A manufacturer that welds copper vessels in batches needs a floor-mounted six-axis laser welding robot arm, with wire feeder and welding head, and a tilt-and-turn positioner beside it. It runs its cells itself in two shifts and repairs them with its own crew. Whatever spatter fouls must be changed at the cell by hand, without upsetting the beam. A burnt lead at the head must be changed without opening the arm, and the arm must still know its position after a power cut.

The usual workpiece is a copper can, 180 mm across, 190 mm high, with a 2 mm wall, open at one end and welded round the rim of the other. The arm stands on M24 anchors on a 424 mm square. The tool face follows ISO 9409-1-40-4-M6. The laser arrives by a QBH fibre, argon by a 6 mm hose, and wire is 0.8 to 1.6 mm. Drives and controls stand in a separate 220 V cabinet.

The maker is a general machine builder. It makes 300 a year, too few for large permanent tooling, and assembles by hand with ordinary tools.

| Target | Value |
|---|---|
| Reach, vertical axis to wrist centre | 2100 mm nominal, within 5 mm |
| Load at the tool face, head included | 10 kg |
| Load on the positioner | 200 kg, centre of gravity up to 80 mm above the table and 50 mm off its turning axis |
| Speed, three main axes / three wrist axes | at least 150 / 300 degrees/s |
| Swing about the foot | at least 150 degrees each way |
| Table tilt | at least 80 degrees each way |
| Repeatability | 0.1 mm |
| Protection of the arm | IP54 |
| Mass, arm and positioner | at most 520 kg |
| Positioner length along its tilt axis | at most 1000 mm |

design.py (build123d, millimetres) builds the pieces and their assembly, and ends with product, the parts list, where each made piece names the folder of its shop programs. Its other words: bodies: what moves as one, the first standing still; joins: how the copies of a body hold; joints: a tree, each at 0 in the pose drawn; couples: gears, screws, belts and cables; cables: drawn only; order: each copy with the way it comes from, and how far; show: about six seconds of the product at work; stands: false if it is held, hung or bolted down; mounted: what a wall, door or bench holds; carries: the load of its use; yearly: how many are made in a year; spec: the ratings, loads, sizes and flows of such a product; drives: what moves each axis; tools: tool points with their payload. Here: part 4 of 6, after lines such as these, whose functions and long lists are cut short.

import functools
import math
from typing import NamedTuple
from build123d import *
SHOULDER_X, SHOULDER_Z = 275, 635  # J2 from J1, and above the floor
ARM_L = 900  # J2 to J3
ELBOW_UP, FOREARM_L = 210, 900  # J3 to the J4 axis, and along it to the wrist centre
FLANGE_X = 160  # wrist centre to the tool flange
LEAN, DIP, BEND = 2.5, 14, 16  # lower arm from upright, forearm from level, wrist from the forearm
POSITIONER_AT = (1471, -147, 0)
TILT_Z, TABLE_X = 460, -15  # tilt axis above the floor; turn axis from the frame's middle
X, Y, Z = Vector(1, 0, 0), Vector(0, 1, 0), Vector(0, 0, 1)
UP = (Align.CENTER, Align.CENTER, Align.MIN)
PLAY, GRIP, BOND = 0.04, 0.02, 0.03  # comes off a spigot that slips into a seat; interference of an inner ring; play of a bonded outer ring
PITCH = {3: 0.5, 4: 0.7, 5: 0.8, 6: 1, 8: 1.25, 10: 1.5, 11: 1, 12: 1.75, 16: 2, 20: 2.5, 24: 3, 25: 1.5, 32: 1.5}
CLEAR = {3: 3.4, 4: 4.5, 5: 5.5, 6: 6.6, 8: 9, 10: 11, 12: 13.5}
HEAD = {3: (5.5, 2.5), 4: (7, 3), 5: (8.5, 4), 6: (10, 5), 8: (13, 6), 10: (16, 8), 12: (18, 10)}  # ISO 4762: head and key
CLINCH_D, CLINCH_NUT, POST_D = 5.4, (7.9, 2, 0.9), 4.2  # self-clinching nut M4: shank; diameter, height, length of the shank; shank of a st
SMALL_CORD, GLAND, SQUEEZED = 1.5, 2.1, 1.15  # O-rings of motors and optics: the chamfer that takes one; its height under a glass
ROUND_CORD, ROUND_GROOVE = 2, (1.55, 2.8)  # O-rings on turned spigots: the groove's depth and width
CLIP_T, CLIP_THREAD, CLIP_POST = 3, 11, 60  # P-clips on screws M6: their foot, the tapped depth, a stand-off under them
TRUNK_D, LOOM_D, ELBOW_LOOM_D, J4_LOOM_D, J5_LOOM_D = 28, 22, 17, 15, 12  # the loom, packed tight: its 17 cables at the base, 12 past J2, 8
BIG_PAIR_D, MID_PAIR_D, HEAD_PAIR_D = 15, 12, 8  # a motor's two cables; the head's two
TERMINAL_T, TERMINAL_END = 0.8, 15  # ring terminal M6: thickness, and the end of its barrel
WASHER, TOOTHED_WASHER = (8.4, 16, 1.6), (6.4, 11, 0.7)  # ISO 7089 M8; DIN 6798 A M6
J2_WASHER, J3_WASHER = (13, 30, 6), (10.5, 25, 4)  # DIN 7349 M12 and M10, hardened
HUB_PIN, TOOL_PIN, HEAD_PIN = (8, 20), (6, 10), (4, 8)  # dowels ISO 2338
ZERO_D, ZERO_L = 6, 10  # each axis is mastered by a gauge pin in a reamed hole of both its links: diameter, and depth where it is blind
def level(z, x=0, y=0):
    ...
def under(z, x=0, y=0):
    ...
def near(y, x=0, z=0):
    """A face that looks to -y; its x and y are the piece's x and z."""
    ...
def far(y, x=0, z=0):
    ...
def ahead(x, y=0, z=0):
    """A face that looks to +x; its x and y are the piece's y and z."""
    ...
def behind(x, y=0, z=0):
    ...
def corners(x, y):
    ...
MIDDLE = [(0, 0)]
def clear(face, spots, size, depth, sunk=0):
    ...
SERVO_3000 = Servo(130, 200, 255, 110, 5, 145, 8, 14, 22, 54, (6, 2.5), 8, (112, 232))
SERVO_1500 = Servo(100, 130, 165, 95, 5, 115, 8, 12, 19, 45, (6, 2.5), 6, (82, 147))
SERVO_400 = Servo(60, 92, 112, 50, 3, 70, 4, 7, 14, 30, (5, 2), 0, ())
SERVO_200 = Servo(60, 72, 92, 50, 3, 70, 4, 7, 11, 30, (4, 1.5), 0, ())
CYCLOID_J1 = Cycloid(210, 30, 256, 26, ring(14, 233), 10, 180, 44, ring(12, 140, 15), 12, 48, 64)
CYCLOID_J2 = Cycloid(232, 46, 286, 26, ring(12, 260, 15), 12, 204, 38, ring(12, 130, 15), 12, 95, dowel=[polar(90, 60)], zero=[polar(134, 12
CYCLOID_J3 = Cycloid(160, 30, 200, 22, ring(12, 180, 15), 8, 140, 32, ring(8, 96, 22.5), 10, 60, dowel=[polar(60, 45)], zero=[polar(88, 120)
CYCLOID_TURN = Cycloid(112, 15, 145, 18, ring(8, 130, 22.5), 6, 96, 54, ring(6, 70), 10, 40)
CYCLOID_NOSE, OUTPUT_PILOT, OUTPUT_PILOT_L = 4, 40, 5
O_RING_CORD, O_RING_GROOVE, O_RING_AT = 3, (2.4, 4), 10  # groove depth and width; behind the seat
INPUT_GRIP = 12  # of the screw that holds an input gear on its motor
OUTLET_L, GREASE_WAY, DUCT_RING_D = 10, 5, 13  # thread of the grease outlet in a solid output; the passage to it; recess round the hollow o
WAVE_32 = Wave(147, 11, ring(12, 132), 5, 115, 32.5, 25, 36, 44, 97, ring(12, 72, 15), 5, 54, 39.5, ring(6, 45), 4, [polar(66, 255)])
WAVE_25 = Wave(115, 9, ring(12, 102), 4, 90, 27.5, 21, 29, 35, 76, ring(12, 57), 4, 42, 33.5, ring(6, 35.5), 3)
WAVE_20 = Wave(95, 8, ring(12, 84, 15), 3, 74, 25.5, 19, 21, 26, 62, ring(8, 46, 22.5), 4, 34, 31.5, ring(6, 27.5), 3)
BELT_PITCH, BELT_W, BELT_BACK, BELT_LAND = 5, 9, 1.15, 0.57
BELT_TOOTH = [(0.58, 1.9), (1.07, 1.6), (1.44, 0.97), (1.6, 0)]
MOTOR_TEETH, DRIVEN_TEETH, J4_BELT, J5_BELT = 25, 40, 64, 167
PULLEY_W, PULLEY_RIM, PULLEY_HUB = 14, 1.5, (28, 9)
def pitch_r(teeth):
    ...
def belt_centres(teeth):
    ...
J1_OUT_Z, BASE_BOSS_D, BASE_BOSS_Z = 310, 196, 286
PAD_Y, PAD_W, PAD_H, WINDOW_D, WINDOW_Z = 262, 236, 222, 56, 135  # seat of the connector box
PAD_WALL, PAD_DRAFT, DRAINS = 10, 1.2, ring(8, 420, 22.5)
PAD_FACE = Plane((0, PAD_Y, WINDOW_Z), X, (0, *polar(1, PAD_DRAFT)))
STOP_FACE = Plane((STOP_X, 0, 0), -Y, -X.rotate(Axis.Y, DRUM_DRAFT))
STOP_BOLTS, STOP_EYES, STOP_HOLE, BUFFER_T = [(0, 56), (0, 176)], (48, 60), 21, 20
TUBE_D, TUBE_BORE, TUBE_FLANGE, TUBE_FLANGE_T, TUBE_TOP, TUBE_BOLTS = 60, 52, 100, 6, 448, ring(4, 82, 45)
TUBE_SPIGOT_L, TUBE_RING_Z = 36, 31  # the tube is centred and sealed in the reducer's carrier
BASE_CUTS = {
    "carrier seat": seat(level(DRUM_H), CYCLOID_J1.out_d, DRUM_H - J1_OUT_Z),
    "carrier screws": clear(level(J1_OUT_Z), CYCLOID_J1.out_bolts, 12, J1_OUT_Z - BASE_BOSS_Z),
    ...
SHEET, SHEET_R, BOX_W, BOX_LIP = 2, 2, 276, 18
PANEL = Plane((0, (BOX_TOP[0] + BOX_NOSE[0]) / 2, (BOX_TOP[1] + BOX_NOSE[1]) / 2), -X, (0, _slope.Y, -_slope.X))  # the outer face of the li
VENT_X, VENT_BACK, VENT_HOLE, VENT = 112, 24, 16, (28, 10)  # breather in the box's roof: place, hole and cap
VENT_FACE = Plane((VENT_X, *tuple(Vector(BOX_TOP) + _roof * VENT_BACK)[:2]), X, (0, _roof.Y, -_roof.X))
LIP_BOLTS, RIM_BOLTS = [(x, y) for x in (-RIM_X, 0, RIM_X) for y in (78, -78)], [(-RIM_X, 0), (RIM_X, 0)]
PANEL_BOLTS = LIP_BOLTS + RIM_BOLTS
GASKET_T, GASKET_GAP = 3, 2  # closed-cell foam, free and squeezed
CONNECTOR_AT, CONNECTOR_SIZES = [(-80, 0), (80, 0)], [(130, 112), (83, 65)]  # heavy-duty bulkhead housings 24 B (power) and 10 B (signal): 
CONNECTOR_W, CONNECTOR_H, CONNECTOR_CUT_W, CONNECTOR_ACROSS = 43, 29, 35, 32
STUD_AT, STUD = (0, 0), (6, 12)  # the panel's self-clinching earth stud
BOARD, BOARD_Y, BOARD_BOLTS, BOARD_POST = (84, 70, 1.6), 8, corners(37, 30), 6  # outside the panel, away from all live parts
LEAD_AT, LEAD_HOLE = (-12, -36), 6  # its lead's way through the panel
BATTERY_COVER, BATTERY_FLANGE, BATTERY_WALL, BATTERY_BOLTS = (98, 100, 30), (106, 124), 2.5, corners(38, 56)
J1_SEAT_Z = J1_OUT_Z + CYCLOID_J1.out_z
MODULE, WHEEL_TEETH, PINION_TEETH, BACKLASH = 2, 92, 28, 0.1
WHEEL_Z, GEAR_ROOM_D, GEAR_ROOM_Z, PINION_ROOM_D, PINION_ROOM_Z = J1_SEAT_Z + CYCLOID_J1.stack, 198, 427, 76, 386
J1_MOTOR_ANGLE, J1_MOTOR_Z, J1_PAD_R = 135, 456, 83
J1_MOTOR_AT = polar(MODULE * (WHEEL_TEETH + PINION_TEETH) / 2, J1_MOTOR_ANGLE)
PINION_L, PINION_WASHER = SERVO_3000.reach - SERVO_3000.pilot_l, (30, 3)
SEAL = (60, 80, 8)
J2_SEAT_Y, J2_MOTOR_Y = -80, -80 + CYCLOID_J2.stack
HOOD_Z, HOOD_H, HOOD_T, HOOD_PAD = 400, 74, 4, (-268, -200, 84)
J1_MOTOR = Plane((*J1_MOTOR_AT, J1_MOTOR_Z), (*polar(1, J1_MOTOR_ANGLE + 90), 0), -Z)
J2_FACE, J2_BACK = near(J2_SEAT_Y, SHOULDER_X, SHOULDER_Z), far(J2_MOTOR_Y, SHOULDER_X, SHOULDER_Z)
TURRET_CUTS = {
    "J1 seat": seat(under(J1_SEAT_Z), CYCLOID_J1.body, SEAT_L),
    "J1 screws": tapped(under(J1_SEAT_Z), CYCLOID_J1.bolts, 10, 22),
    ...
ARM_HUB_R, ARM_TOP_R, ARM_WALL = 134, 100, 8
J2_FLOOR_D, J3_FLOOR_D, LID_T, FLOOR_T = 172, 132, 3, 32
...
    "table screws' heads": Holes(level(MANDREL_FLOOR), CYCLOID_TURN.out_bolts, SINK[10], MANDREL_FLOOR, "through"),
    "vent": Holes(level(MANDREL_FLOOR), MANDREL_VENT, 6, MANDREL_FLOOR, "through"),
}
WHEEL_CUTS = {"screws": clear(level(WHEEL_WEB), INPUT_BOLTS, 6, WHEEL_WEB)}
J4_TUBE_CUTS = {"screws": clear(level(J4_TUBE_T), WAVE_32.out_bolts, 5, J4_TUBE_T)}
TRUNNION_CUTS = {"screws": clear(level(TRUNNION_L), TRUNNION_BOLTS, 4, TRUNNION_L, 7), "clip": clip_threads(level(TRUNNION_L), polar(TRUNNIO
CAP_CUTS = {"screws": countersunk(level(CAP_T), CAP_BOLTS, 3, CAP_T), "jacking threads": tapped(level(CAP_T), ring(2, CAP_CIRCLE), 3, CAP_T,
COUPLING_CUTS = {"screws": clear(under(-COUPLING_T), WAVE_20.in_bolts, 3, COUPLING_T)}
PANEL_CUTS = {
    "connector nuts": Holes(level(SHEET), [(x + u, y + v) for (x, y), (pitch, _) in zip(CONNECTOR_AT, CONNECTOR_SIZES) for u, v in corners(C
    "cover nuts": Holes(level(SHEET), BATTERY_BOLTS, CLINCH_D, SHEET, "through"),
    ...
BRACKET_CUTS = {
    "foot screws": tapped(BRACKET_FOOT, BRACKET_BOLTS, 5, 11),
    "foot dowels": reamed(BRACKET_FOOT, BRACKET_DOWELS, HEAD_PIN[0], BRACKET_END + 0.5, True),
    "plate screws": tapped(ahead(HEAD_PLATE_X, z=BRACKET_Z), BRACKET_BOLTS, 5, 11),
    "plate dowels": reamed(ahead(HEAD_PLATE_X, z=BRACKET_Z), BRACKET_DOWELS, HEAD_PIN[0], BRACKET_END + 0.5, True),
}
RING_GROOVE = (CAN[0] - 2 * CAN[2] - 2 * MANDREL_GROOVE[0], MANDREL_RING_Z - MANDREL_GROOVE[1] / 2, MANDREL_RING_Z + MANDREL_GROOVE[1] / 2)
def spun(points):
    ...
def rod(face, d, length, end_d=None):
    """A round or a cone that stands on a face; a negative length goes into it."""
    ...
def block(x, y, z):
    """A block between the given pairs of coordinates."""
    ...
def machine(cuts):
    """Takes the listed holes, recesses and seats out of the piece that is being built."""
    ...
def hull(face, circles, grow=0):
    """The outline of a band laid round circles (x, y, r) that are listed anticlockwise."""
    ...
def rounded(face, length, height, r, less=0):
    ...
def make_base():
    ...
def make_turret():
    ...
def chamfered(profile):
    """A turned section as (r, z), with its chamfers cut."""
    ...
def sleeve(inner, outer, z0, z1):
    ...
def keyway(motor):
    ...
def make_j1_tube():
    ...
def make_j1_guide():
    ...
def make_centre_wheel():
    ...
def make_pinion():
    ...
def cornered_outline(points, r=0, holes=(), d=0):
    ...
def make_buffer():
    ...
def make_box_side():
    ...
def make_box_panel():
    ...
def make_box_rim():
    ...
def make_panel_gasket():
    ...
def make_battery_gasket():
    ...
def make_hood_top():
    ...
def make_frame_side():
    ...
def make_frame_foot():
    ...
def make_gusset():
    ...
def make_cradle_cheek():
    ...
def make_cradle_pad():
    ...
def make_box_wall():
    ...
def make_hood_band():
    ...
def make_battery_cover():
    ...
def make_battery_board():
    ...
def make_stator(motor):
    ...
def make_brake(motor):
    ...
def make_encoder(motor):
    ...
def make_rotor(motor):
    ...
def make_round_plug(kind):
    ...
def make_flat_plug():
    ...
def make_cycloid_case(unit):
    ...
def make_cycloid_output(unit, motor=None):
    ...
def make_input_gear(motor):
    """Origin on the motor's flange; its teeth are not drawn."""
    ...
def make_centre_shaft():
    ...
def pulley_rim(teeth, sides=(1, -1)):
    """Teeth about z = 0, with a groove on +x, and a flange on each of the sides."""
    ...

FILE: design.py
def make_motor_pulley():
    with BuildPart() as pulley:
        add(pulley_rim(MOTOR_TEETH))
        add(rod(level(-PULLEY_W / 2), PULLEY_HUB[0], -PULLEY_HUB[1]))
        Hole(SERVO_400.shaft / 2)
        add(keyway(SERVO_400), mode=Mode.SUBTRACT)
        add(rod(ahead(0, z=-(PULLEY_W + PULLEY_HUB[1]) / 2), 4, PULLEY_HUB[0]), mode=Mode.SUBTRACT)
    return pulley.part


def make_driven_pulley(unit):
    with BuildPart() as pulley:
        add(pulley_rim(DRIVEN_TEETH, (1,)))  # the belt slides on from the open side
        add(sleeve(0, unit.bore - PLAY, 0, PULLEY_W / 2 + 2) if unit is WAVE_25 else sleeve(unit.in_d + PLAY, unit.in_d + 6, 0, PULLEY_W / 2 + 2))  # centres it on the input
        Hole((20 if unit is WAVE_25 else unit.bore) / 2)
        with Locations(*unit.in_bolts):
            Hole(CLEAR[unit.in_screw] / 2)
    return pulley.part


def belt_path(teeth):
    """The belt's lean, straight run and arc on the driven pulley; the motor's pulley is at the origin, the driven one on +x."""
    lean = math.asin((pitch_r(DRIVEN_TEETH) - pitch_r(MOTOR_TEETH)) / belt_centres(teeth))
    return lean, belt_centres(teeth) * math.cos(lean), pitch_r(DRIVEN_TEETH) * (math.pi + 2 * lean)


def belt_point(teeth, s, h):
    """The point s along the loop, clockwise from the top of the motor's pulley, and h outside the pitch line."""
    (a, run, arc), r1, r2, c = belt_path(teeth), pitch_r(MOTOR_TEETH), pitch_r(DRIVEN_TEETH), belt_centres(teeth)
    if s < run:
        return -(r1 + h) * math.sin(a) + s * math.cos(a), (r1 + h) * math.cos(a) + s * math.sin(a)
    if s < run + arc:
        t = math.pi / 2 + a - (s - run) / r2
        return c + (r2 + h) * math.cos(t), (r2 + h) * math.sin(t)
    if s < 2 * run + arc:
        return c - (r2 + h) * math.sin(a) - (s - run - arc) * math.cos(a), -(r2 + h) * math.cos(a) + (s - run - arc) * math.sin(a)
    t = -a - math.pi / 2 - (s - 2 * run - arc) / r1
    return (r1 + h) * math.cos(t), (r1 + h) * math.sin(t)


def belt_phases(teeth):
    """The angles at which the motor's pulley and the driven one take the belt's teeth."""
    a, run, _ = belt_path(teeth)
    first = (math.ceil(run / BELT_PITCH) + 0.5) * BELT_PITCH - run
    return 90 + math.degrees(a + BELT_PITCH / 2 / pitch_r(MOTOR_TEETH)), 90 + math.degrees(a - first / pitch_r(DRIVEN_TEETH))


def make_belt(teeth):
    flank = [(u, -BELT_LAND - depth) for u, depth in BELT_TOOTH]
    inside = [belt_point(teeth, (k + 0.5) * BELT_PITCH + u, h) for k in range(teeth) for u, h in [(-u, h) for u, h in flank[::-1]] + flank]
    with BuildPart() as belt:
        with BuildSketch():
            add(hull(level(0), [(0, 0, pitch_r(MOTOR_TEETH)), (belt_centres(teeth), 0, pitch_r(DRIVEN_TEETH))], BELT_BACK))
            Polygon(*inside[::-1], align=None, mode=Mode.SUBTRACT)
        extrude(amount=BELT_W / 2, both=True)
    return belt.part


def make_bearing_ring(size, outer):
    bore, od, width = size
    race, rib = (bore + od) / 2, (od - bore) / 8
    with BuildPart() as bearing:
        add(sleeve(race + rib, od, 0, width) if outer else sleeve(bore, race - rib, 0, width))
        if outer:  # balls and seals
            add(sleeve(race - rib + 0.06, race + rib + 1, 0.5, width - 0.5))
    return bearing.part


def make_o_ring(d, cord):
    """Drawn round, into the faces that squeeze it; d is the diameter of the cord's middle."""
    with BuildPart() as o_ring:
        Torus(d / 2, cord / 2)
    return o_ring.part


def make_lip_seal():
    bore, od, width = SEAL
    return spun([(od / 2, 0), (od / 2, width), (bore / 2 + 2, width), (bore / 2 - 0.3, 2), (bore / 2 + 2, 1), (bore / 2 + 4, width - 2), (od / 2 - 2, width - 2), (od / 2 - 2, 0)])


def make_grommet(hole, bore, wall):
    """A flange on z = 0, and a barb behind the wall."""
    return spun([(d / 2, z) for d, z in [(bore, 2), (hole + 8, 2), (hole + 8, 0), (hole + 0.4, 0), (hole + 0.4, -wall), (hole + 4, -wall), (hole - 1, -wall - 4), (bore, -wall - 4)]])


def make_box_vent():
    with BuildPart() as vent:
        add(make_grommet(VENT_HOLE, VENT_HOLE - 6, SHEET))
        Cylinder(VENT[0] / 2, VENT[1], align=UP)
        fillet(vent.edges().sort_by(Axis.Z)[-1], 3)
    return vent.part


def make_zero_plug():
    """Its head lies on z = 0."""
    length, head, head_t = ZERO_PLUG
    return spun([(d / 2, z) for d, z in [(0, head_t), (head, head_t), (head, 0), (ZERO_D + 0.4, 0), (ZERO_D + 0.4, 1 - length), (ZERO_D - 1, -length), (0, -length)]])


def make_cable_bush(hole, bore):
    return sleeve(bore, hole + 0.6, -6, 6)


# ================================================================ bought: screws and fittings
def make_screw(kind, size, length):
    with BuildPart() as screw:
        add(spun(chamfered([(0, 0), (0, -length), (size, -length, 0.5 * PITCH[size]), (size, 0)])))
        if kind == "ISO4017":
            with BuildSketch():
                RegularPolygon(0.75 * size, 6, major_radius=False)
            extrude(amount=0.625 * size)
        else:
            top = size if kind == "ISO4762" else 0
            if kind == "ISO4762":
                add(spun(chamfered([(0, 0), (HEAD[size][0], 0), (HEAD[size][0], size, size / 10), (0, size)])))
            if kind == "ISO10642":
                add(rod(level(0), 2.24 * size, -0.62 * size, size))
            with BuildSketch(level(top)):
                RegularPolygon((HEAD[size][1] if top else max(size / 2, 2)) / 2, 6, major_radius=False)
            extrude(amount=-0.55 * size, mode=Mode.SUBTRACT)
    return screw.part


def make_dowel(d, length):
    return spun(chamfered([(0, 0), (d, 0, d / 10), (d, length, d / 10), (0, length)]))


def make_thumb_screw():
    size, length, head, knurl, height = THUMB_SCREW
    with BuildPart() as screw:
        add(spun(chamfered([(0, -length), (size, -length, 0.3), (size, 0), (head / 2, 0), (head / 2, height - knurl), (head, height - knurl, 0.3), (head, height, 0.3), (0, height)])))
        with Locations((0, 0, height - knurl / 2)), PolarLocations(head / 2, 34):
            Box(0.6, 0.6, knurl, rotation=(0, 0, 45), mode=Mode.SUBTRACT)
    return screw.part


def make_belt_shim():
    with BuildPart() as shim:
        with BuildSketch():
            Circle(SEAT_BOSS[0] / 2)
            SlotCenterPoint((5, 0), (0, 0), CLEAR[5], mode=Mode.SUBTRACT)
        extrude(amount=MOUNT_SHIM)
    return shim.part


def make_washer(bore, d, thickness):
    return sleeve(bore, d, 0, thickness)


def make_clinch_nut():
    d, height, shank = CLINCH_NUT
    return spun([(x / 2, z) for x, z in [(4, -shank), (CLINCH_D, -shank), (CLINCH_D, 0), (d, 0), (d, height), (4, height)]])


def make_earth_stud():
    size, length = STUD
    return spun(chamfered([(0, 0), (size, 0), (size, length, 0.6), (0, length)]))


def make_earth_nut():
    with BuildPart() as nut:  # ISO 4032 M6
        with BuildSketch():
            RegularPolygon(5, 6, major_radius=False)
        extrude(amount=5.2)
        add(spun(chamfered([(STUD[0], 0), (12, 0, 1), (12, 5.2, 1), (STUD[0], 5.2)])), mode=Mode.INTERSECT)
    return nut.part


def make_earth_terminal():
    """The wire leaves along +x."""
    with BuildPart() as terminal:
        with BuildSketch():
            Circle(6)
            Rectangle(TERMINAL_END - 4, 3.4, align=(Align.MIN, Align.CENTER))
        extrude(amount=TERMINAL_T)
        Hole(3.2)
        add(ahead(TERMINAL_END, z=2).location * sleeve(2.4, 4, -4.8, 0))  # crimp barrel
    return terminal.part


def make_fitting(thread, across, height):
    """A hexagon on a threaded stud, with a bored round end: grease nipple, gas fitting, panel socket."""
    with BuildPart() as fitting:
        add(rod(level(0), thread, -min(thread, 8)))
        with BuildSketch():
            RegularPolygon(across / 2, 6, major_radius=False)
        extrude(amount=4)
        add(spun(chamfered([(0, 4), (0.85 * across, 4), (0.85 * across, height, 1), (0, height)])))
        add(rod(level(height), 0.5 * across, 5 - height), mode=Mode.SUBTRACT)
    return fitting.part


def make_gas_fitting():
    with BuildPart() as fitting:
        add(make_fitting(5, 11, 12))
        Hole(GAS_BORE / 2)
    return fitting.part


def make_socket(thread, across):
    """The cores end inside a rear shell, whose gland grips the cables' jackets."""
    with BuildPart() as socket:
        add(make_fitting(thread, across, 18))
        add(spun(chamfered([(0, -SIDE_T), (0, -SIDE_T - SOCKET_SHELL), (thread - 2, -SIDE_T - SOCKET_SHELL, 1.5), (thread - 2, -SIDE_T)])))
    return socket.part


def clip_ring(d):
    """The middle of a P-clip's ring, as x and z."""
    return -d / 2 - 9, d / 2 + 2.2


def make_p_clip(d):
    """Origin under its screw; the cable runs along y."""
    with BuildPart() as clip:
        with BuildSketch(Plane.XZ):
            with Locations(clip_ring(d)):
                Circle(d / 2 + 2)
            with Locations((8, 0)):
                Rectangle(8 - clip_ring(d)[0], CLIP_T, align=(Align.MAX, Align.MIN))
            with Locations(clip_ring(d)):
                Circle(d / 2, mode=Mode.SUBTRACT)
        extrude(amount=7.5, both=True)
        Hole(CLEAR[6] / 2)
    return clip.part


def make_clip_post():
    with BuildPart() as post:
        Cylinder(5.9, CLIP_POST, align=UP)
        chamfer(post.edges().filter_by(GeomType.CIRCLE), 0.8)
        with BuildSketch():
            RegularPolygon(5, 6, major_radius=False, rotation=30)
        extrude(amount=CLIP_POST, mode=Mode.INTERSECT)
        add(spun(chamfered([(0, 0), (0, -10), (6, -10, 0.6), (6, -1.5), (4.7, -1.5), (4.7, 0)])))  # stud and undercut
        add(rod(level(CLIP_POST), 6, -12), mode=Mode.SUBTRACT)
    return post.part


def make_post():
    return sleeve(3, POST_D, 0, BOARD_POST + SHEET)


def make_connector(pitch, cut):
    with BuildPart() as connector:
        extrude(rounded(level(0), CONNECTOR_W, pitch + 10, 5), 4)
        extrude(rounded(level(4), CONNECTOR_W - 2, cut + 4, 5), CONNECTOR_H - 4)
        extrude(rounded(level(CONNECTOR_H), CONNECTOR_CUT_W, cut, 3), -12, mode=Mode.SUBTRACT)
        extrude(rounded(level(0), CONNECTOR_CUT_W, cut, 3, 0.5), -10)  # the contact insert
        with Locations(*corners(CONNECTOR_ACROSS / 2, pitch / 2)):
            Hole(CLEAR[4] / 2)
    return connector.part


def m8_key(lead, width):
    return Rot(0, 0, M8_KEY[lead]) * block((M8_INSERT / 2 - width / 2, M8_INSERT / 2 + 0.5), (-width / 2, width / 2), (-M8_ENGAGED, 0))


def m8_male(lead):
    """The threaded cup round the pins, with its key; it reaches down from z = 0. The contacts are not drawn."""
    return spun(chamfered([(M8_INSERT + 0.2, -M8_ENGAGED), (M8_THREAD, -M8_ENGAGED, 0.4), (M8_THREAD, 0), (M8_INSERT + 0.2, 0)])) + m8_key(lead, 0.6)


def m8_female(lead):
    """The room that takes it."""
    return sleeve(M8_INSERT, M8_THREAD, -M8_ENGAGED, 0) + m8_key(lead, 0.9)


def make_wrist_socket(lead):
    thread, across, height = M8_PANEL
    with BuildPart() as socket:
        add(spun(chamfered([(0, -height), (thread, -height, 0.5), (thread, 0), (M8_SHELL, 0), (M8_SHELL, height, 0.4), (0, height)])))
        with BuildSketch():
            RegularPolygon(across / 2, 6, major_radius=False)
        extrude(amount=4)
        add(Pos(0, 0, height) * m8_female(lead), mode=Mode.SUBTRACT)
    return socket.part


def make_lead_plug(lead, male):
    """Angled; origin on its mating face, the cable along +x."""
    with BuildPart() as plug:
        add(spun(chamfered([(0, 0), (M8_SHELL, 0, 0.4), (M8_SHELL, 7, 0.4), (M8_SHELL - 1, 7), (M8_SHELL - 1, M8_BEND + M8_SHELL / 2, 2), (0, M8_BEND + M8_SHELL / 2)])))
        add(rod(ahead(0, z=M8_BEND), M8_SHELL - 2, M8_ARM, M8_SHELL - 3))
        if male:
            add(m8_male(lead))
        else:
            add(Rot(180, 0, 0) * m8_female(lead), mode=Mode.SUBTRACT)
    return plug.part


def unit_socket(face, lead):
    neck = M8_STUB - M8_ENGAGED
    return face.location * (rod(level(0), M8_THREAD, neck) + Pos(0, 0, neck) * Rot(180, 0, 0) * m8_male(lead))


# ================================================================ bought: the head's optics
def optics_flange(size, grip):
    with BuildPart() as flange:
        extrude(rounded(level(0), *size[:2], 3), size[2])
        machine({"screws": clear(level(size[2]), UNIT_BOLTS, 4, size[2], size[2] - grip)})
    return flange.part


def optics_spigot():
    d, length = UNIT_SPIGOT
    return spun(chamfered([(BEAM_D - 4, -length), (d - PLAY, -length, 0.5), (d - PLAY, 0), (BEAM_D - 4, 0)]))


def make_collimator():
    top, base = QBH_TOP - BODY_TOP, COLLIMATOR[2]
    with BuildPart() as collimator:
        add(optics_flange(COLLIMATOR, 23))
        add(spun(chamfered([(0, base), (QBH_D - 4, base), (QBH_D - 4, base + 10), (QBH_D + 4, base + 10, 1), (QBH_D + 4, base + 34, 3), (QBH_D - 2, base + 34), (QBH_D - 2, base + 50), (QBH_D, base + 50), (QBH_D, top - 14, 1), (QBH_D - 2, top - 14), (QBH_D - 2, top, 3), (0, top)])))
        for y in (-8, 8):  # cooling water
            add(rod(behind(-14, y, base + 16), 8, 13))
        add(block((COLLIMATOR[0] / 2, COLLIMATOR[0] / 2 + 7), (-12, 12), (4, base)))  # cooling plate
        for x, z in ((-2, base - 14), (6, base - 6)):  # heads of the lens's screws
            add(rod(near(-COLLIMATOR[1] / 2, x, z), 4.5, 2))
        add(optics_spigot())
        add(rod(level(0), BEAM_D - 4, base - 6), mode=Mode.SUBTRACT)
        add(rod(level(top), 15.5, -60), mode=Mode.SUBTRACT)  # QBH socket
    return collimator.part


def make_lens_tube():
    top = CAMERA_Z - BODY_TOP
    with BuildPart() as tube:
        add(optics_flange((46, 46, 5), 5))
        add(spun(chamfered([(0, 5), (CAMERA_D, 5), (CAMERA_D, top - 4, 1), (CAMERA_D - 5, top - 4), (CAMERA_D - 5, top), (25.4, top), (25.4, top + 4), (0, top + 4)])))  # C mount
        Hole(BEAM_D / 2 - 2)
        add(optics_spigot())
    return tube.part


def make_camera():
    with BuildPart() as camera:
        Box(*CAMERA, align=UP)
        chamfer(camera.edges().filter_by(Axis.Z), 5)
        add(rod(level(0), 25.4, 6), mode=Mode.SUBTRACT)
        add(block((-CAMERA[0], 0), (-CAMERA[1], CAMERA[1]), (CAMERA[2] - 10, CAMERA[2])), mode=Mode.SUBTRACT)
        add(unit_socket(CAMERA_SOCKET, "camera"))
    return camera.part


def make_mirror_unit(size, grip):
    """A flange or a motor's case, and a stub that holds a mirror with its face where the passages cross."""
    with BuildPart() as unit:
        add(optics_flange(size, grip))
        if size[2] > grip:
            chamfer(unit.faces().sort_by(Axis.Z)[-1].outer_wire().edges(), 2)
            add(unit_socket(WOBBLE_SOCKET, "wobble"))
        for spot in MIRROR_DOWELS:
            add(rod(level(0, *spot), HEAD_PIN[0], HEAD_PIN[1] / 2 + 0.5), mode=Mode.SUBTRACT)
        add(rod(level(0), 29.8, 12 - BODY_HALF))
        with Locations((0, 0, -BODY_HALF)):
            Box(26, 2.5, 24, rotation=(0, 0, -45 if size[2] > grip else 45), align=(Align.CENTER, Align.MAX, Align.CENTER))
    return unit.part


def make_glass(d, thickness):
    return rod(level(0), d, -thickness)


def make_display():
    with BuildPart() as display:
        extrude(rounded(level(0), 40, 26, 2), 1.5)
    return display.part


# ================================================================ bought: wire feeder and workpiece
def knob_place(knob):
    (x, z), lean = knob
    return Pos(x, FEEDER_FACE + 2, z) * Rot(0, lean, 0)


def make_wire_feeder():
    face, wire = near(FEEDER_FACE), ahead(0, FEEDER_FACE - 4, ROLLS[0][1] + ROLL_D / 2)
    with BuildPart() as frame:
        extrude(face * cornered_outline(FEEDER_OUTLINE, 4), FEEDER_BACK - FEEDER_FACE, dir=Y)
        add(rod(near(FEEDER_FACE + 2, *FEED_PINION), FEED_PINION_D + 1, 2 - GEAR_L), mode=Mode.SUBTRACT)
        add(rod(near(FEEDER_FACE + GEAR_L, *FEED_PINION), 10.06, -30), mode=Mode.SUBTRACT)
        for (x, z), pressure, pivot, way in zip(ROLLS, PRESSURE_ROLLS, PIVOTS, (1, -1)):
            extrude(face * cornered_outline([(x + u * way, z + v) for u, v in PRESSURE_ARM][::way], 4), PRESSURE_ARM_T, dir=-Y)  # pressure arm, drawn shut and without its spring
            add(rod(near(FEEDER_FACE, *pressure), PRESSURE_D + 1, PRESSURE_W + 0.1), mode=Mode.SUBTRACT)
            add(rod(near(FEEDER_FACE, *pressure), 8, PRESSURE_ARM_T))
            add(rod(near(FEEDER_FACE, *pivot), 5, PRESSURE_ARM_T), mode=Mode.SUBTRACT)
            add(rod(near(FEEDER_FACE, x, z), ROLL_D + 1, -GEAR_L), mode=Mode.SUBTRACT)
            add(rod(near(FEEDER_FACE + GEAR_L, x, z), 10, GEAR_L + 18))  # the roll's axle
            add(rod(near(FEEDER_FACE - 14, x, z), 22, 7))
            add(block((x - 12, x + 4), (FEEDER_FACE - 5, FEEDER_FACE), (4, 14)))  # terminal
        for x, length in ((FEEDER_OUTLINE[-1][0] - 4, 24), (185, 16), (250, 20)):  # wire guides
            add(rod(wire.offset(x), 9, length))
        for y, z in FEEDER_HEADS:  # on the frame's front end
            add(rod(ahead(FEEDER_OUTLINE[3][0], y, z), 8, FEEDER_OUTLINE[2][0] - FEEDER_OUTLINE[3][0] - 1))
        for knob in KNOBS:
            add(knob_place(knob) * spun([(0, -50), (4.5, -50), (4.5, 3), (7, 3), (7, 6), (3, 6), (3, 26), (0, 26)]))  # stud of the pressure knob
        add(rod(wire, 2, 300), mode=Mode.SUBTRACT)
        d, length = FEEDER_MOTOR[2:]
        add(far(FEEDER_BACK, *FEEDER_MOTOR[:2]).location * spun(chamfered([(0, 0), (d - 8, 0), (d - 8, 30), (d, 30, 2), (d, length, 5), (0, length)])))  # gearbox and motor
        machine({"screws": clear(level(104), [(x, FEEDER_Y) for x in FEEDER_POSTS], 8, 104, 76)})
    return frame.part


def make_feed_roll():
    return spun(chamfered([(10.06, 0.1 - GEAR_L), (ROLL_D, 0.1 - GEAR_L, 1), (ROLL_D, 3.4), (ROLL_D - 1.6, 4), (ROLL_D, 4.6), (ROLL_D, 13.9, 1), (10.06, 13.9)]))


def make_pressure_roll():
    return sleeve(8.06, PRESSURE_D, 0.1, PRESSURE_W)


def make_feed_pinion():
    """Its teeth and those of the rolls are not drawn."""
    return spun(chamfered([(0, -GEAR_L - 29), (10, -GEAR_L - 29), (10, 0.1 - GEAR_L), (FEED_PINION_D - 0.2, 0.1 - GEAR_L), (FEED_PINION_D - 0.2, -2.1), (0, -2.1)]))


def make_feeder_pivot():
    return spun(chamfered([(0, 0), (5, 0), (5, PRESSURE_ARM_T), (8, PRESSURE_ARM_T), (8, PRESSURE_ARM_T + 3, 1), (0, PRESSURE_ARM_T + 3)]))


def make_feeder_knob():
    return spun(chamfered([(6, 6), (21, 6, 1), (23, 36, 2), (0, 36), (0, 30), (6, 30)]))


def make_can():
    d, height, wall = CAN
    return spun(chamfered([(d - 2 * wall, 0), (d, 0), (d, height, 1.5), (0, height), (0, height - wall), (d - 2 * wall, height - wall)]))


# ================================================================ where everything stands
WORLD = Location()
ARM = Pos(SHOULDER_X, 0, SHOULDER_Z) * Rot(0, LEAN, 0)
ELBOW = ARM * Pos(0, 0, ARM_L) * Rot(0, DIP - LEAN, 0)
FORE = ELBOW * Pos(FOREARM_L, 0, ELBOW_UP)
WRIST = FORE * Rot(0, BEND, 0)
LEVEL = FORE * Rot(0, -DIP, 0)  # the welding head
FEEDER = ELBOW * Pos(0, 0, FEEDER_Z)
FRAME = Pos(*POSITIONER_AT)
TURN = FRAME * Pos(TABLE_X, 0, 0)


def at(frame, face, turn=0):
    return frame * face.location * Rot(0, 0, turn)


def axis_of(place):
    return Plane(place).z_dir


def rounded_list(vector, digits=3):
    return [round(v, digits) for v in Vector(vector)]


J1_UNIT, J2_UNIT, J3_UNIT = at(WORLD, under(J1_SEAT_Z)), at(WORLD, J2_FACE), at(ELBOW, J3_FACE)
J2_OUT, J3_OUT = at(ARM, near(J2_SEAT_Y)), at(ARM, near(J3_SEAT_Y, z=ARM_L))
J4_UNIT, J6_UNIT = at(ELBOW, J4_FACE), at(WRIST, ahead(J6_SEAT_X))
J5_UNIT, J5_OUT = (at(frame, near(J5_SEAT_Y + WAVE_25.flange)) for frame in (FORE, WRIST))
TILT_UNIT, TURN_UNIT = at(FRAME, ahead(TILT_SEAT_X, z=TILT_Z)), at(TURN, level(TURN_SEAT_Z))
J1_SERVO = at(WORLD, J1_MOTOR)
J2_SERVO = J2_UNIT * Pos(0, 0, -CYCLOID_J2.stack) * Rot(0, 0, 180)
J3_SERVO = J3_UNIT * Pos(0, 0, -CYCLOID_J3.stack)
J4_SERVO = at(ELBOW, ahead(J4_MOTOR_X, J4_MOTOR_Y, ELBOW_UP))
J5_SERVO = at(FORE, far(J5_MOTOR_Y, J5_MOTOR_X, J5_MOTOR_Z))
J6_SERVO = at(WRIST, ahead(J6_MOTOR_X))
TILT_SERVO = TILT_UNIT * Pos(0, 0, -CYCLOID_J3.stack) * Rot(0, 0, -90)
TURN_SERVO = TURN_UNIT * Pos(0, 0, -CYCLOID_TURN.stack) * Rot(0, 0, -90)
BIG_SERVOS, MID_SERVOS, SMALL_SERVOS = [J1_SERVO, J2_SERVO], [J3_SERVO, TILT_SERVO, TURN_SERVO], [J4_SERVO, J5_SERVO]

WHEEL = Pos(0, 0, WHEEL_Z) * Rot(0, 0, J1_MOTOR_ANGLE)  # a tooth points at the pinion
PINION = Pos(*J1_MOTOR_AT, WHEEL_Z - 1) * Rot(0, 0, J1_MOTOR_ANGLE + 180 / PINION_TEETH)
J1_ROTOR = at(PINION, under(J1_MOTOR_Z - WHEEL_Z + 1))
J1_INPUT = at(WHEEL, under(-CYCLOID_J1.stack))
BELT_Z = J4_SEAT_X - WAVE_32.in_z - PULLEY_W / 2 - J4_MOTOR_X  # the belts' middle from their motors' flanges
J4_LOOP = J4_SERVO * Pos(0, 0, BELT_Z)
J5_LOOP = J5_SERVO * Pos(0, 0, BELT_Z) * Rot(0, 0, math.degrees(math.atan2(J5_MOTOR_Z, -J5_MOTOR_X)))
MOTOR_PULLEYS = [loop * Rot(0, 0, belt_phases(teeth)[0]) for loop, teeth in ((J4_LOOP, J4_BELT), (J5_LOOP, J5_BELT))]
J4_PULLEY = J4_LOOP * Pos(belt_centres(J4_BELT), 0, 0) * Rot(0, 0, belt_phases(J4_BELT)[1])
J5_PULLEY = J5_LOOP * Pos(belt_centres(J5_BELT), 0, 0) * Rot(0, 0, belt_phases(J5_BELT)[1]) * Rot(180, 0, 0)

BOX_LIPS, BOX_PANEL = at(WORLD, PANEL), at(WORLD, PANEL.offset(GASKET_GAP))
BATTERY_BOARD, BATTERY_COVER_AT = at(BOX_PANEL, level(SHEET + BOARD_POST, y=BOARD_Y)), at(BOX_PANEL, level(SHEET + GASKET_GAP))
J4_TUBE_AT = at(FORE, ahead(J4_OUT_X + HUB_T))
TRUNNION_AT, CAP_AT = at(WRIST, near(-WRIST_HALF)), at(FORE, near(CAP_T - FORE_HALF))
ADAPTER_AT, FLANGE_AT, FOOT_AT = (at(WRIST, ahead(x)) for x in (WRIST_X, J6_OUT_X, FLANGE_X))
COUPLING_AT = J6_UNIT * Pos(0, 0, -WAVE_20.in_z)
COVER_AT = at(ELBOW, near(ELBOW_BOX_Y, BOX_X, ELBOW_UP))
HEAD_PLATE_AT = at(LEVEL, ahead(HEAD_PLATE_X, z=BEAM_Z))
COLLIMATOR_AT, LENS_TUBE_AT = at(LEVEL, level(BODY_TOP, FIBRE_X)), at(LEVEL, level(BODY_TOP, BEAM_X))
WOBBLE_AT, MIRROR_AT = at(LEVEL, BODY_CUTS["wobble seat"].face), at(LEVEL, BODY_CUTS["mirror seat"].face)
CAMERA_AT = LEVEL * Pos(BEAM_X, 0, CAMERA_Z)
LEAD_SOCKETS = [at(WRIST, WRIST_SOCKETS) * Pos(*spot) for spot in WRIST_SOCKET_AT]  # camera, wobble mirror
WRIST_PLUGS = [place * Pos(0, 0, M8_PANEL[2]) for place in LEAD_SOCKETS]
UNIT_PLUGS = [at(frame, face.offset(M8_STUB - M8_ENGAGED)) for frame, face in ((CAMERA_AT, CAMERA_SOCKET), (WOBBLE_AT, WOBBLE_SOCKET))]
FOCUS_AT, WINDOW_AT = LEVEL * Pos(BEAM_X, 0, BODY_UNDER), LEVEL * Pos(BEAM_X, 0, WINDOW_TOP)
LENS_AT = FOCUS_AT * Pos(0, 0, -LENS_SPACER)
DRAWER_AT, GLASS_AT, FRONT_AT = WINDOW_AT * Pos(0, 0, DRAWER_Z), WINDOW_AT * Pos(0, 0, DRAWER_Z - GLASS_SEAL_T), at(WINDOW_AT, ahead(WINDOW_BLOCK[0] / 2))
GAS_INLET = at(WINDOW_AT, WINDOW_CUTS["gas inlet"].face)
ROLLS_AT, PRESSURE_AT, PIVOTS_AT = ([at(FEEDER, near(FEEDER_FACE, *spot)) for spot in spots] for spots in (ROLLS, PRESSURE_ROLLS, PIVOTS))
FEED_PINION_AT = at(FEEDER, near(FEEDER_FACE, *FEED_PINION))
DRIVE_END = at(FRAME, Plane((-FRAME_HALF, 0, TILT_Z), -Y, -X))
IDLER_END = at(FRAME, ahead(FRAME_HALF, z=TILT_Z))
CHEEKS = [at(TURN, Plane((way * CRADLE_HALF, 0, TILT_Z), -way * Y, way * X)) for way in (-1, 1)]
SOCKET_PLATE_AT = at(FRAME, ahead(FRAME_HALF - END_T - SIDE_T, z=END_WINDOW[1]))
PIN_AT = at(TURN, ahead(CRADLE_HALF, z=TILT_Z))

CRADLE_AT, MANDREL_AT = TURN * Pos(0, 0, CRADLE_Z), TURN * Pos(0, 0, TABLE_Z + TABLE_T)


def over(frame, holes, lift=0):
    """Places for screws over the holes; the heads bear lift above their face."""
    return [frame * holes.face.location * Pos(*spot, lift) for spot in holes.spots]


def round_of(place, spots, z, flip=False):
    return [place * Pos(*spot, z) * Rot(180 * flip, 0, 0) for spot in spots]


def motor_screws(place, motor):
    return round_of(place, motor.bolts, -motor.flange, True)


def grease_outlet(place, unit):
    return round_of(place, MIDDLE, unit.out_z + OUTPUT_PILOT_L)


def on_top(places, lift):
    return [place * Pos(0, 0, lift) for place in places]


# Two dowels in each of the head's joints: foot, bracket, plate, body, focus block, window block, and under each mirror
HEAD_DOWELS = on_top(over(LEVEL, BRACKET_CUTS["foot dowels"]) + over(LEVEL, BRACKET_CUTS["plate dowels"]) + over(LEVEL, BODY_CUTS["plate dowels"]) + over(LEVEL, BODY_CUTS["focus dowels"]) + over(WINDOW_AT, WINDOW_CUTS["dowels"])
                     + [place for name in ("wobble dowel", "wobble slot", "mirror dowel", "mirror slot") for place in over(LEVEL, BODY_CUTS[name])], -HEAD_PIN[1] / 2)
HUB_DOWELS = on_top(over(ARM, ARM_CUTS["J2 dowel slot"]) + over(ARM, ARM_CUTS["J3 dowel slot"]), -HUB_PIN[1] / 2)
J2_WASHERS, J3_WASHERS = (over(ARM, ARM_CUTS[name], -WASHER_SINK) for name in ("J2 screws", "J3 screws"))

# Clips, earth terminals, grommets and seals
CLIP_POSTS = over(WORLD, TURRET_CUTS["J1 clip"]) + over(ELBOW, ELBOW_CUTS["clip"])
LOOM_CLIPS = [over(WORLD, TURRET_CUTS["J2 clips"])[0], CLIP_POSTS[1] * Pos(0, 0, CLIP_POST) * Rot(0, 0, 90)]
MOTOR_CLIPS = [CLIP_POSTS[0] * Pos(0, 0, CLIP_POST) * Rot(0, 0, J1_MOTOR_ANGLE + 90), over(WORLD, TURRET_CUTS["J2 clips"])[1] * Rot(0, 0, 180)]
POSITIONER_CLIPS = [*over(DRIVE_END, DRIVE_END_CUTS["clip"]), *over(IDLER_END, IDLER_END_CUTS["clip"]), over(CRADLE_AT, CRADLE_CUTS["clip"])[0] * Rot(0, 0, 90)]
TRUNNION_CLIP = over(TRUNNION_AT, TRUNNION_CUTS["clip"])[0] * Rot(0, 0, TRUNNION_CLIP_ANGLE + 180)
HEAD_CLIP = over(LEVEL, BODY_CUTS["clip"])[0]
# Each earth terminal, and each screw of the connector box, lies on a toothed washer on a patch that is masked from the coat.
EARTH_SEATS = [over(frame, cuts["earth screw"])[0] * Rot(0, 0, turn) for frame, cuts, turn in ((WORLD, BASE_CUTS, 180), (ARM, ARM_CUTS, -90), (IDLER_END, IDLER_END_CUTS, 90))]
EARTH_SEATS += [BOX_PANEL * Pos(*STUD_AT) * Rot(0, 180, 0), over(WORLD, TURRET_CUTS["earth screw"])[0] * Rot(0, 0, 180)]
EARTHS, BOX_WASHERS = on_top(EARTH_SEATS, TOOTHED_WASHER[2]), over(WORLD, BASE_CUTS["box screws"], SHEET)
GROMMETS = {  # hole, bore, wall; they are slit, go round the finished loom, and grip it once they are in their holes
    "Base grommet": (WINDOW_D, TRUNK_D, PAD_WALL + SHEET + 0.5), "Arm grommet": (PORT_D, LOOM_D, ARM_WALL), "Elbow grommet": (PORT_D, ELBOW_LOOM_D, ELBOW_WALL),
    "Forearm grommet": (FORE_PORT_D, J4_LOOM_D, 10), "Frame grommet": (CABLE_PORT_D, MID_PAIR_D + 1, END_T), "Drive box grommet": (CABLE_PORT_D, MID_PAIR_D + 1, SHEET),
    "Panel grommet": (LEAD_HOLE, 3, SHEET),
}
FORE_PORT, FRAME_PORT, DRIVE_BOX_PORT = at(FORE, under(SLOT_HALF - 4.5, FORE_PORT_X)), at(DRIVE_END, under(-END_T, *DRIVE_PORT)), at(TURN, far(DRIVE_BOX[1] / 2, *BOX_PORT))
IN_GLAND = GLAND * (1 - math.sqrt(0.5))
O_RINGS = {  # the middle of the cord, and the cord
    **{f"{name} O-ring": (unit.body - O_RING_GROOVE[0], O_RING_CORD) for name, unit in (("J1", CYCLOID_J1), ("J2", CYCLOID_J2), ("Reducer", CYCLOID_J3), ("Turn", CYCLOID_TURN))},
    "Cap O-ring": (CAP_BORE - ROUND_GROOVE[0], ROUND_CORD), "Tube O-ring": (CYCLOID_J1.bore - ROUND_GROOVE[0], ROUND_CORD), "Glass O-ring": (LENS[0] + 0.1 - SMALL_CORD, SMALL_CORD),
    "Window O-ring": (GLASS[0] + 0.1 - SMALL_CORD, SMALL_CORD), "Duct O-ring": (DUCT_RING_D - SMALL_CORD, SMALL_CORD), "Mandrel O-ring": (RING_GROOVE[0] + MANDREL_GROOVE[0], MANDREL_CORD),
    "Servo 3000 O-ring": (SERVO_3000.pilot + 2 * IN_GLAND, SMALL_CORD), "Servo 1500 O-ring": (SERVO_1500.pilot + 2 * IN_GLAND, SMALL_CORD),
}

# name: body, thread, length, places; socket cap screws of class 12.9 unless a standard follows
# The earth screws and the box's are zinc plated and go in dry, like the jack screws and those of covers and mandrel.
# The others take medium thread locker, and plugs, nipples and fittings thread sealant; they are listed as plain threads
SCREWS = {
    "Jack screw": ("ground", 20, 30, over(WORLD, BASE_CUTS["jack screws"], 6.2), "ISO4017"),
    "Buffer screw": ("ground", 20, 50, over(WORLD, BASE_CUTS["buffer screws"], BUFFER_T), "ISO4017"),  # class 8.8
    "J1 carrier screw": ("ground", 12, 45, round_of(WORLD, CYCLOID_J1.out_bolts, BASE_BOSS_Z, True)),
    "J1 tube screw": ("ground", 6, 16, over(WORLD, BASE_CUTS["tube screws"], TUBE_FLANGE_T)),
    "Box screw": ("ground", 6, 12, on_top(BOX_WASHERS, TOOTHED_WASHER[2])),
    "Base earth screw": ("ground", 6, 12, on_top(EARTHS[:1], TERMINAL_T)),
    "Panel screw": ("ground", 4, 10, round_of(BOX_PANEL, PANEL_BOLTS, SHEET)),
    "Battery cover screw": ("ground", 4, 10, round_of(BATTERY_COVER_AT, BATTERY_BOLTS, BATTERY_WALL)),
    "Connector screw": ("ground", 4, 10, over(BOX_PANEL, PANEL_CUTS["connector nuts"], 4)),
    "Board screw": ("ground", 3, 8, round_of(BATTERY_BOARD, BOARD_BOLTS, BOARD[2])),
    "J1 case screw": ("turret", 10, 35, round_of(J1_UNIT, CYCLOID_J1.bolts, CYCLOID_J1.grip)),
    "Wheel screw": ("J1 wheel", 6, 25, over(WHEEL, WHEEL_CUTS["screws"])),
    "Pinion screw": ("J1 rotor", 8, 20, round_of(PINION, MIDDLE, -PINION_WASHER[1], True)),
    "J1 motor screw": ("turret", 8, 25, motor_screws(J1_SERVO, SERVO_3000)),
    "Hood screw": ("turret", 6, 12, over(WORLD, TURRET_CUTS["hood screws"], HOOD_T)),
    "Turret plug": ("turret", 8, 8, over(WORLD, TURRET_CUTS["J1 vent"], -2) + over(WORLD, TURRET_CUTS["J2 ports"])[1:], "ISO4026"),
    "Turret clip screw": ("turret", 6, 12, on_top(LOOM_CLIPS[:1] + MOTOR_CLIPS, CLIP_T)),
    "Turret earth screw": ("turret", 6, 12, on_top(EARTHS[4:], TERMINAL_T)),
    "J2 case screw": ("turret", 12, 35, round_of(J2_UNIT, CYCLOID_J2.bolts, CYCLOID_J2.grip)),
    "J2 gear screw": ("J2 rotor", 8, 30, round_of(J2_SERVO, MIDDLE, SERVO_3000.reach + INPUT_GRIP)),
    "J2 motor screw": ("turret", 8, 25, motor_screws(J2_SERVO, SERVO_3000)),
    "J2 output screw": ("lower arm", 12, 40, on_top(J2_WASHERS, J2_WASHER[2])),
    "J2 lid screw": ("lower arm", 3, 8, over(ARM, ARM_CUTS["J2 lid screws"], LID_T), "ISO10642"),
    "J3 output screw": ("lower arm", 10, 35, on_top(J3_WASHERS, J3_WASHER[2])),
    "J3 lid screw": ("lower arm", 3, 8, over(ARM, ARM_CUTS["J3 lid screws"], LID_T), "ISO10642"),
    "Arm earth screw": ("lower arm", 6, 10, on_top(EARTHS[1:2], TERMINAL_T)),
    "Arm plug": ("lower arm", 8, 8, grease_outlet(J2_OUT, CYCLOID_J2) + grease_outlet(J3_OUT, CYCLOID_J3), "ISO4026"),
    "Elbow plug": ("elbow", 8, 8, over(ELBOW, ELBOW_CUTS["J3 ports"])[1:] + over(ELBOW, ELBOW_CUTS["spare threads"]), "ISO4026"),
    "Pad plug": ("elbow", 6, 6, over(ELBOW, ELBOW_CUTS["pad screws"], -PAD_PROUD), "ISO4026"),  # until a clamp's screw takes its place
    "Elbow clip screw": ("elbow", 6, 12, on_top(LOOM_CLIPS[1:], CLIP_T)),
    "J3 case screw": ("elbow", 8, 30, round_of(J3_UNIT, CYCLOID_J3.bolts, CYCLOID_J3.grip)),
    "J3 gear screw": ("J3 rotor", 6, 25, round_of(J3_SERVO, MIDDLE, SERVO_1500.reach + INPUT_GRIP)),
    "J3 motor screw": ("elbow", 8, 25, motor_screws(J3_SERVO, SERVO_1500)),
    "J4 case screw": ("elbow", 5, 20, round_of(J4_UNIT, WAVE_32.bolts, WAVE_32.flange)),
    "J4 pulley screw": ("J4 input", 4, 20, round_of(J4_PULLEY, WAVE_32.in_bolts, -PULLEY_W / 2, True)),
    "J4 set screw": ("J4 rotor", 4, 4, [at(MOTOR_PULLEYS[0], ahead(SERVO_400.shaft / 2 + SERVO_400.key[1] + 4, z=-(PULLEY_W + PULLEY_HUB[1]) / 2))], "ISO4026"),
    "J4 motor screw": ("elbow", 4, 16, motor_screws(J4_SERVO, SERVO_400)),
    "Mount screw": ("elbow", 5, 25, over(ELBOW, ELBOW_CUTS["mount screws"], MOUNT_EAR + MOUNT_SHIM)),  # 9 in the casting, 13 without shims; tightened to 6 N m
    "Cover screw": ("elbow", 4, 25, round_of(COVER_AT, COVER_BOLTS, COVER_H - COVER_SINK)),
    "Feeder screw": ("elbow", 8, 40, over(ELBOW, ELBOW_CUTS["feeder screws"], 28)),
    "J4 output screw": ("forearm", 5, 25, over(J4_TUBE_AT, J4_TUBE_CUTS["screws"])),
    "J5 case screw": ("forearm", 4, 16, over(FORE, FORE_CUTS["J5 screws"], WAVE_25.flange)),
    "J5 pulley screw": ("J5 input", 3, 18, round_of(J5_PULLEY, WAVE_25.in_bolts, -PULLEY_W / 2, True)),
    "J5 set screw": ("J5 rotor", 4, 4, [at(MOTOR_PULLEYS[1], ahead(SERVO_400.shaft / 2 + SERVO_400.key[1] + 4, z=-(PULLEY_W + PULLEY_HUB[1]) / 2))], "ISO4026"),
    "J5 motor screw": ("forearm", 4, 12, motor_screws(J5_SERVO, SERVO_400)),
    "J5 plate screw": ("forearm", 4, 12, over(FORE, FORE_CUTS["plate screws"], PLATE_SIZE[2])),
    "Belt lid screw": ("forearm", 3, 12, over(FORE, FORE_CUTS["lid screws"], GASKET_GAP + LID_T)),
    "Cap screw": ("forearm", 3, 10, over(CAP_AT, CAP_CUTS["screws"]), "ISO10642"),
    "J5 output screw": ("wrist", 4, 12, round_of(J5_OUT, WAVE_25.out_bolts, WAVE_25.out_z + 6)),
    "Trunnion screw": ("wrist", 4, 20, over(TRUNNION_AT, TRUNNION_CUTS["screws"], -7)),
    "Trunnion clip screw": ("wrist", 6, 12, on_top([TRUNNION_CLIP], CLIP_T)),
    "Adapter screw": ("wrist", 5, 16, over(ADAPTER_AT, ADAPTER_CUTS["screws"], -5.5)),
    "J6 case screw": ("wrist", 3, 16, round_of(J6_UNIT, WAVE_20.bolts, WAVE_20.flange)),
    "J6 motor screw": ("wrist", 4, 16, motor_screws(J6_SERVO, SERVO_200)),
    "Coupling screw": ("J6 rotor", 3, 8, over(COUPLING_AT, COUPLING_CUTS["screws"])),
    "Flange screw": ("tool", 4, 16, over(FLANGE_AT, FLANGE_CUTS["screws"], -10)),
    "Foot screw": ("tool", 6, 16, over(FOOT_AT, FOOT_CUTS["screws"])),
    "Bracket screw": ("tool", 5, 12, over(FOOT_AT, FOOT_CUTS["bracket screws"], -5.2)),
    "Head plate screw": ("tool", 5, 16, over(HEAD_PLATE_AT, HEAD_PLATE_CUTS["bracket screws"], -6)),
    "Head body screw": ("tool", 5, 20, over(LEVEL, BODY_CUTS["plate screws"], HEAD_PLATE_T)),
    "Collimator screw": ("tool", 4, 30, round_of(COLLIMATOR_AT, UNIT_BOLTS, 23)),
    "Lens tube screw": ("tool", 4, 12, round_of(LENS_TUBE_AT, UNIT_BOLTS, 5)),
    "Wobble screw": ("tool", 4, 30, round_of(WOBBLE_AT, UNIT_BOLTS, 24)),
    "Mirror screw": ("tool", 4, 12, round_of(MIRROR_AT, UNIT_BOLTS, 6)),
    "Focus block screw": ("tool", 4, 35, round_of(FOCUS_AT, FOCUS_BOLTS, -FOCUS_BLOCK[2], True)),
    "Focus screw": ("tool", 4, 60, over(WINDOW_AT, WINDOW_CUTS["screws"], -WINDOW_CUTS["screws"].sink[1])),
    "Drawer screw": ("tool", 3, 10, over(FRONT_AT, FRONT_CUTS["screws"]), "ISO10642"),
    "Drawer lid screw": ("tool", 3, 8, over(DRAWER_AT, DRAWER_LID_CUTS["screws"]), "ISO10642"),
    "Head clip screw": ("tool", 6, 12, on_top([HEAD_CLIP], CLIP_T)),
    "Frame earth screw": ("ground", 6, 10, on_top(EARTHS[2:3], TERMINAL_T)),
    "Frame clip screw": ("ground", 6, 12, on_top(POSITIONER_CLIPS[:2], CLIP_T)),
    "Tilt plug": ("ground", 8, 8, over(TILT_UNIT, TILT_ADAPTER_CUTS["grease ports"]), "ISO4026"),
    "Tilt case screw": ("ground", 8, 90, over(TILT_UNIT, TILT_ADAPTER_CUTS["screws"])),
    "Tilt gear screw": ("tilt rotor", 6, 25, round_of(TILT_SERVO, MIDDLE, SERVO_1500.reach + INPUT_GRIP)),
    "Tilt motor screw": ("ground", 8, 25, motor_screws(TILT_SERVO, SERVO_1500)),
    "Shroud screw": ("ground", 5, 10, [at(DRIVE_END, radial(END_R, a, -FRAME_HALF - SHROUD_SCREW_X)) for a in SHROUD_ANGLES]),
    "Housing screw": ("ground", 8, 40, over(IDLER_END, HOUSING_CUTS["screws"], WASHER[2])),
    "Idler cap screw": ("ground", 4, 10, [over(IDLER_END, holes)[0] for holes in IDLER_CAP_CUTS.values()]),
    "Socket plate screw": ("ground", 5, 20, round_of(SOCKET_PLATE_AT, SOCKET_BOLTS, 0, True)),
    "Tilt output screw": ("cradle", 10, 35, round_of(CHEEKS[0], CYCLOID_J3.out_bolts, -CRADLE_T, True)),
    "Pin screw": ("cradle", 10, 35, round_of(CHEEKS[1], CYCLOID_J3.out_bolts, -CRADLE_T, True)),
    "Cradle plug": ("cradle", 8, 8, grease_outlet(TILT_UNIT, CYCLOID_J3), "ISO4026"),
    "Cradle clip screw": ("cradle", 6, 12, on_top(POSITIONER_CLIPS[2:], CLIP_T)),
    "Turn plug": ("cradle", 8, 8, [over(TURN_UNIT, TURN_ADAPTER_CUTS[f"grease port {k}"])[0] for k in (1, 2)], "ISO4026"),
    "Turn case screw": ("cradle", 6, 60, over(TURN_UNIT, TURN_ADAPTER_CUTS["screws"], -10)),
    "Turn gear screw": ("turn rotor", 6, 25, round_of(TURN_SERVO, MIDDLE, SERVO_1500.reach + INPUT_GRIP)),
    "Turn motor screw": ("cradle", 8, 25, motor_screws(TURN_SERVO, SERVO_1500)),
    "Drive box screw": ("cradle", 5, 12, over(TURN, DRIVE_BOX_CUTS["screws right"]) + over(TURN, DRIVE_BOX_CUTS["screws left"])),
    "Table screw": ("table", 10, 25, round_of(MANDREL_AT, CYCLOID_TURN.out_bolts, 0)),
    "Table plug": ("table", 8, 8, grease_outlet(TURN_UNIT, CYCLOID_TURN), "ISO4026"),
    "Mandrel screw": ("table", 8, 25, over(MANDREL_AT, MANDREL_CUTS["screws"])),
}
screw_shape = functools.cache(make_screw)


def standard(name):
    return SCREWS[name][4] if len(SCREWS[name]) > 4 else "ISO4762"


def screws(name):
    _, size, length, places = SCREWS[name][:4]
    return [place * screw_shape(standard(name), size, length) for place in places]


def copies(name, count=None):
    return [f"{name}-{k + 1}" for k in range(count or len(SCREWS[name][3]))]


def one(*names):
    return [f"{name}-1" for name in names]


if __name__ == "__main__":
    servo_3000, servo_1500, servo_400, servo_200 = ([make(motor) for make in (make_stator, make_brake, make_encoder, make_rotor)] for motor in (SERVO_3000, SERVO_1500, SERVO_400, SERVO_200))
    power_plug, encoder_plug, flat_plug, input_gear = make_round_plug("power"), make_round_plug("encoder"), make_flat_plug(), make_input_gear(SERVO_1500)
    j3_case, j3_output = make_cycloid_case(CYCLOID_J3), make_cycloid_output(CYCLOID_J3, SERVO_1500)
    o_rings, grommets = {name: make_o_ring(*size) for name, size in O_RINGS.items()}, {name: make_grommet(*size) for name, size in GROMMETS.items()}
    box_side, box_rim, post, nipple = make_box_side(), make_box_rim(), make_post(), make_fitting(8, 9, 11)
    j1_guide = make_j1_guide()
    knob, roll, pressure_roll, pivot = make_feeder_knob(), make_feed_roll(), make_pressure_roll(), make_feeder_pivot()

    j2_washer, j3_washer, toothed_washer, hub_dowel, head_dowel = make_washer(*J2_WASHER), make_washer(*J3_WASHER), make_washer(*TOOTHED_WASHER), make_dowel(*HUB_PIN), make_dowel(*HEAD_PIN)
    loom_clip, motor_clip, positioner_clip, clip_post = make_p_clip(LOOM_D), make_p_clip(BIG_PAIR_D), make_p_clip(MID_PAIR_D), make_clip_post()
    clinch_nut, terminal, washer, shim = make_clinch_nut(), make_earth_terminal(), make_washer(*WASHER), make_belt_shim()
    motor_pulley, frame_side, frame_foot, gusset, cheek, cradle_pad = make_motor_pulley(), make_frame_side(), make_frame_foot(), make_gusset(), make_cradle_cheek(), make_cradle_pad()
    ring_at = Pos(0, 0, -O_RING_AT)
    assembly = Compound(children=[
        WORLD * make_base(),  # Base-1
        at(WORLD, STOP_FACE) * make_buffer(),  # J1 buffer-1
        Pos(0, 0, BASE_BOSS_Z) * make_j1_tube(),  # J1 tube-1
        *[at(WORLD, face) * j1_guide for face in (under(BASE_BOSS_Z - TUBE_FLANGE_T), level(TUBE_TOP))],  # J1 cable guide
        Pos(0, 0, BASE_BOSS_Z + TUBE_RING_Z) * o_rings["Tube O-ring"],  # Tube O-ring-1
        WORLD * make_box_wall(),  # Box wall-1
        *[at(WORLD, ahead(x)) * box_side for x in (BOX_W / 2, -BOX_W / 2 - SHEET)],  # Box side
        *[place * box_rim for place in round_of(BOX_LIPS, RIM_BOLTS, -SHEET)],  # Box rim
        at(WORLD, VENT_FACE) * make_box_vent(),  # Box vent-1
        BOX_LIPS * make_panel_gasket(),  # Panel gasket-1
        BOX_PANEL * make_box_panel(),  # Box panel-1
        BOX_PANEL * Pos(*CONNECTOR_AT[0], SHEET) * make_connector(*CONNECTOR_SIZES[0]),  # Base connector-1
        BOX_PANEL * Pos(*CONNECTOR_AT[1], SHEET) * make_connector(*CONNECTOR_SIZES[1]),  # Base signal connector-1
        *[place * post for place in over(BOX_PANEL, PANEL_CUTS["posts"], -SHEET)],  # Board post
        *[place * clinch_nut for place in round_of(BOX_LIPS, PANEL_BOLTS, -SHEET, True) + round_of(BOX_PANEL, PANEL_CUTS["connector nuts"].spots + BATTERY_BOLTS, 0, True)],  # Clinch nut
        over(BOX_PANEL, PANEL_CUTS["lead"])[0] * grommets["Panel grommet"],  # Panel grommet-1
        at(WORLD, PAD_FACE.offset(SHEET)) * grommets["Base grommet"],  # Base grommet-1
        *[place * terminal for place in EARTHS],  # Earth terminal
        *[place * toothed_washer for place in EARTH_SEATS + BOX_WASHERS],  # Toothed washer
        EARTH_SEATS[3] * Pos(0, 0, -SHEET) * make_earth_stud(),  # Earth stud-1
        EARTHS[3] * Pos(0, 0, TERMINAL_T) * make_earth_nut(),  # Earth nut-1
        BATTERY_BOARD * make_battery_board(),  # Battery board-1
        BOX_PANEL * Pos(0, 0, SHEET) * make_battery_gasket(),  # Battery gasket-1
        BATTERY_COVER_AT * make_battery_cover(),  # Battery cover-1
        WORLD * make_turret(),  # Turret-1
        Pos(0, 0, GEAR_ROOM_Z) * make_lip_seal(),  # J1 seal-1
        Pos(0, 0, HOOD_Z - HOOD_H) * make_hood_band(),  # Hood band-1
        Pos(0, 0, HOOD_Z) * make_hood_top(),  # Hood top-1
        *[place * nipple for place in over(WORLD, TURRET_CUTS["J1 fill"]) + over(WORLD, TURRET_CUTS["J2 ports"])[:1] + over(ELBOW, ELBOW_CUTS["J3 ports"])[:1]],  # Grease nipple
        *[place * clip_post for place in CLIP_POSTS],  # Clip post
        *[place * loom_clip for place in LOOM_CLIPS],  # Loom clip
        *[place * motor_clip for place in MOTOR_CLIPS],  # Motor clip
        J1_UNIT * make_cycloid_case(CYCLOID_J1),  # J1 reducer case-1
        J1_UNIT * make_cycloid_output(CYCLOID_J1),  # J1 reducer carrier-1
        J1_INPUT * make_centre_shaft(),  # J1 reducer input-1
        J1_UNIT * ring_at * o_rings["J1 O-ring"],  # J1 O-ring-1
        over(WORLD, TURRET_CUTS["J1 duct"], SQUEEZED / 2)[0] * o_rings["Duct O-ring"],  # Duct O-ring-1
        WHEEL * make_centre_wheel(),  # Centre wheel-1
        PINION * make_pinion(),  # Pinion-1
        PINION * Pos(0, 0, -PINION_WASHER[1]) * make_washer(WASHER[0], *PINION_WASHER),  # Pinion washer-1
        J2_UNIT * make_cycloid_case(CYCLOID_J2),  # J2 reducer case-1
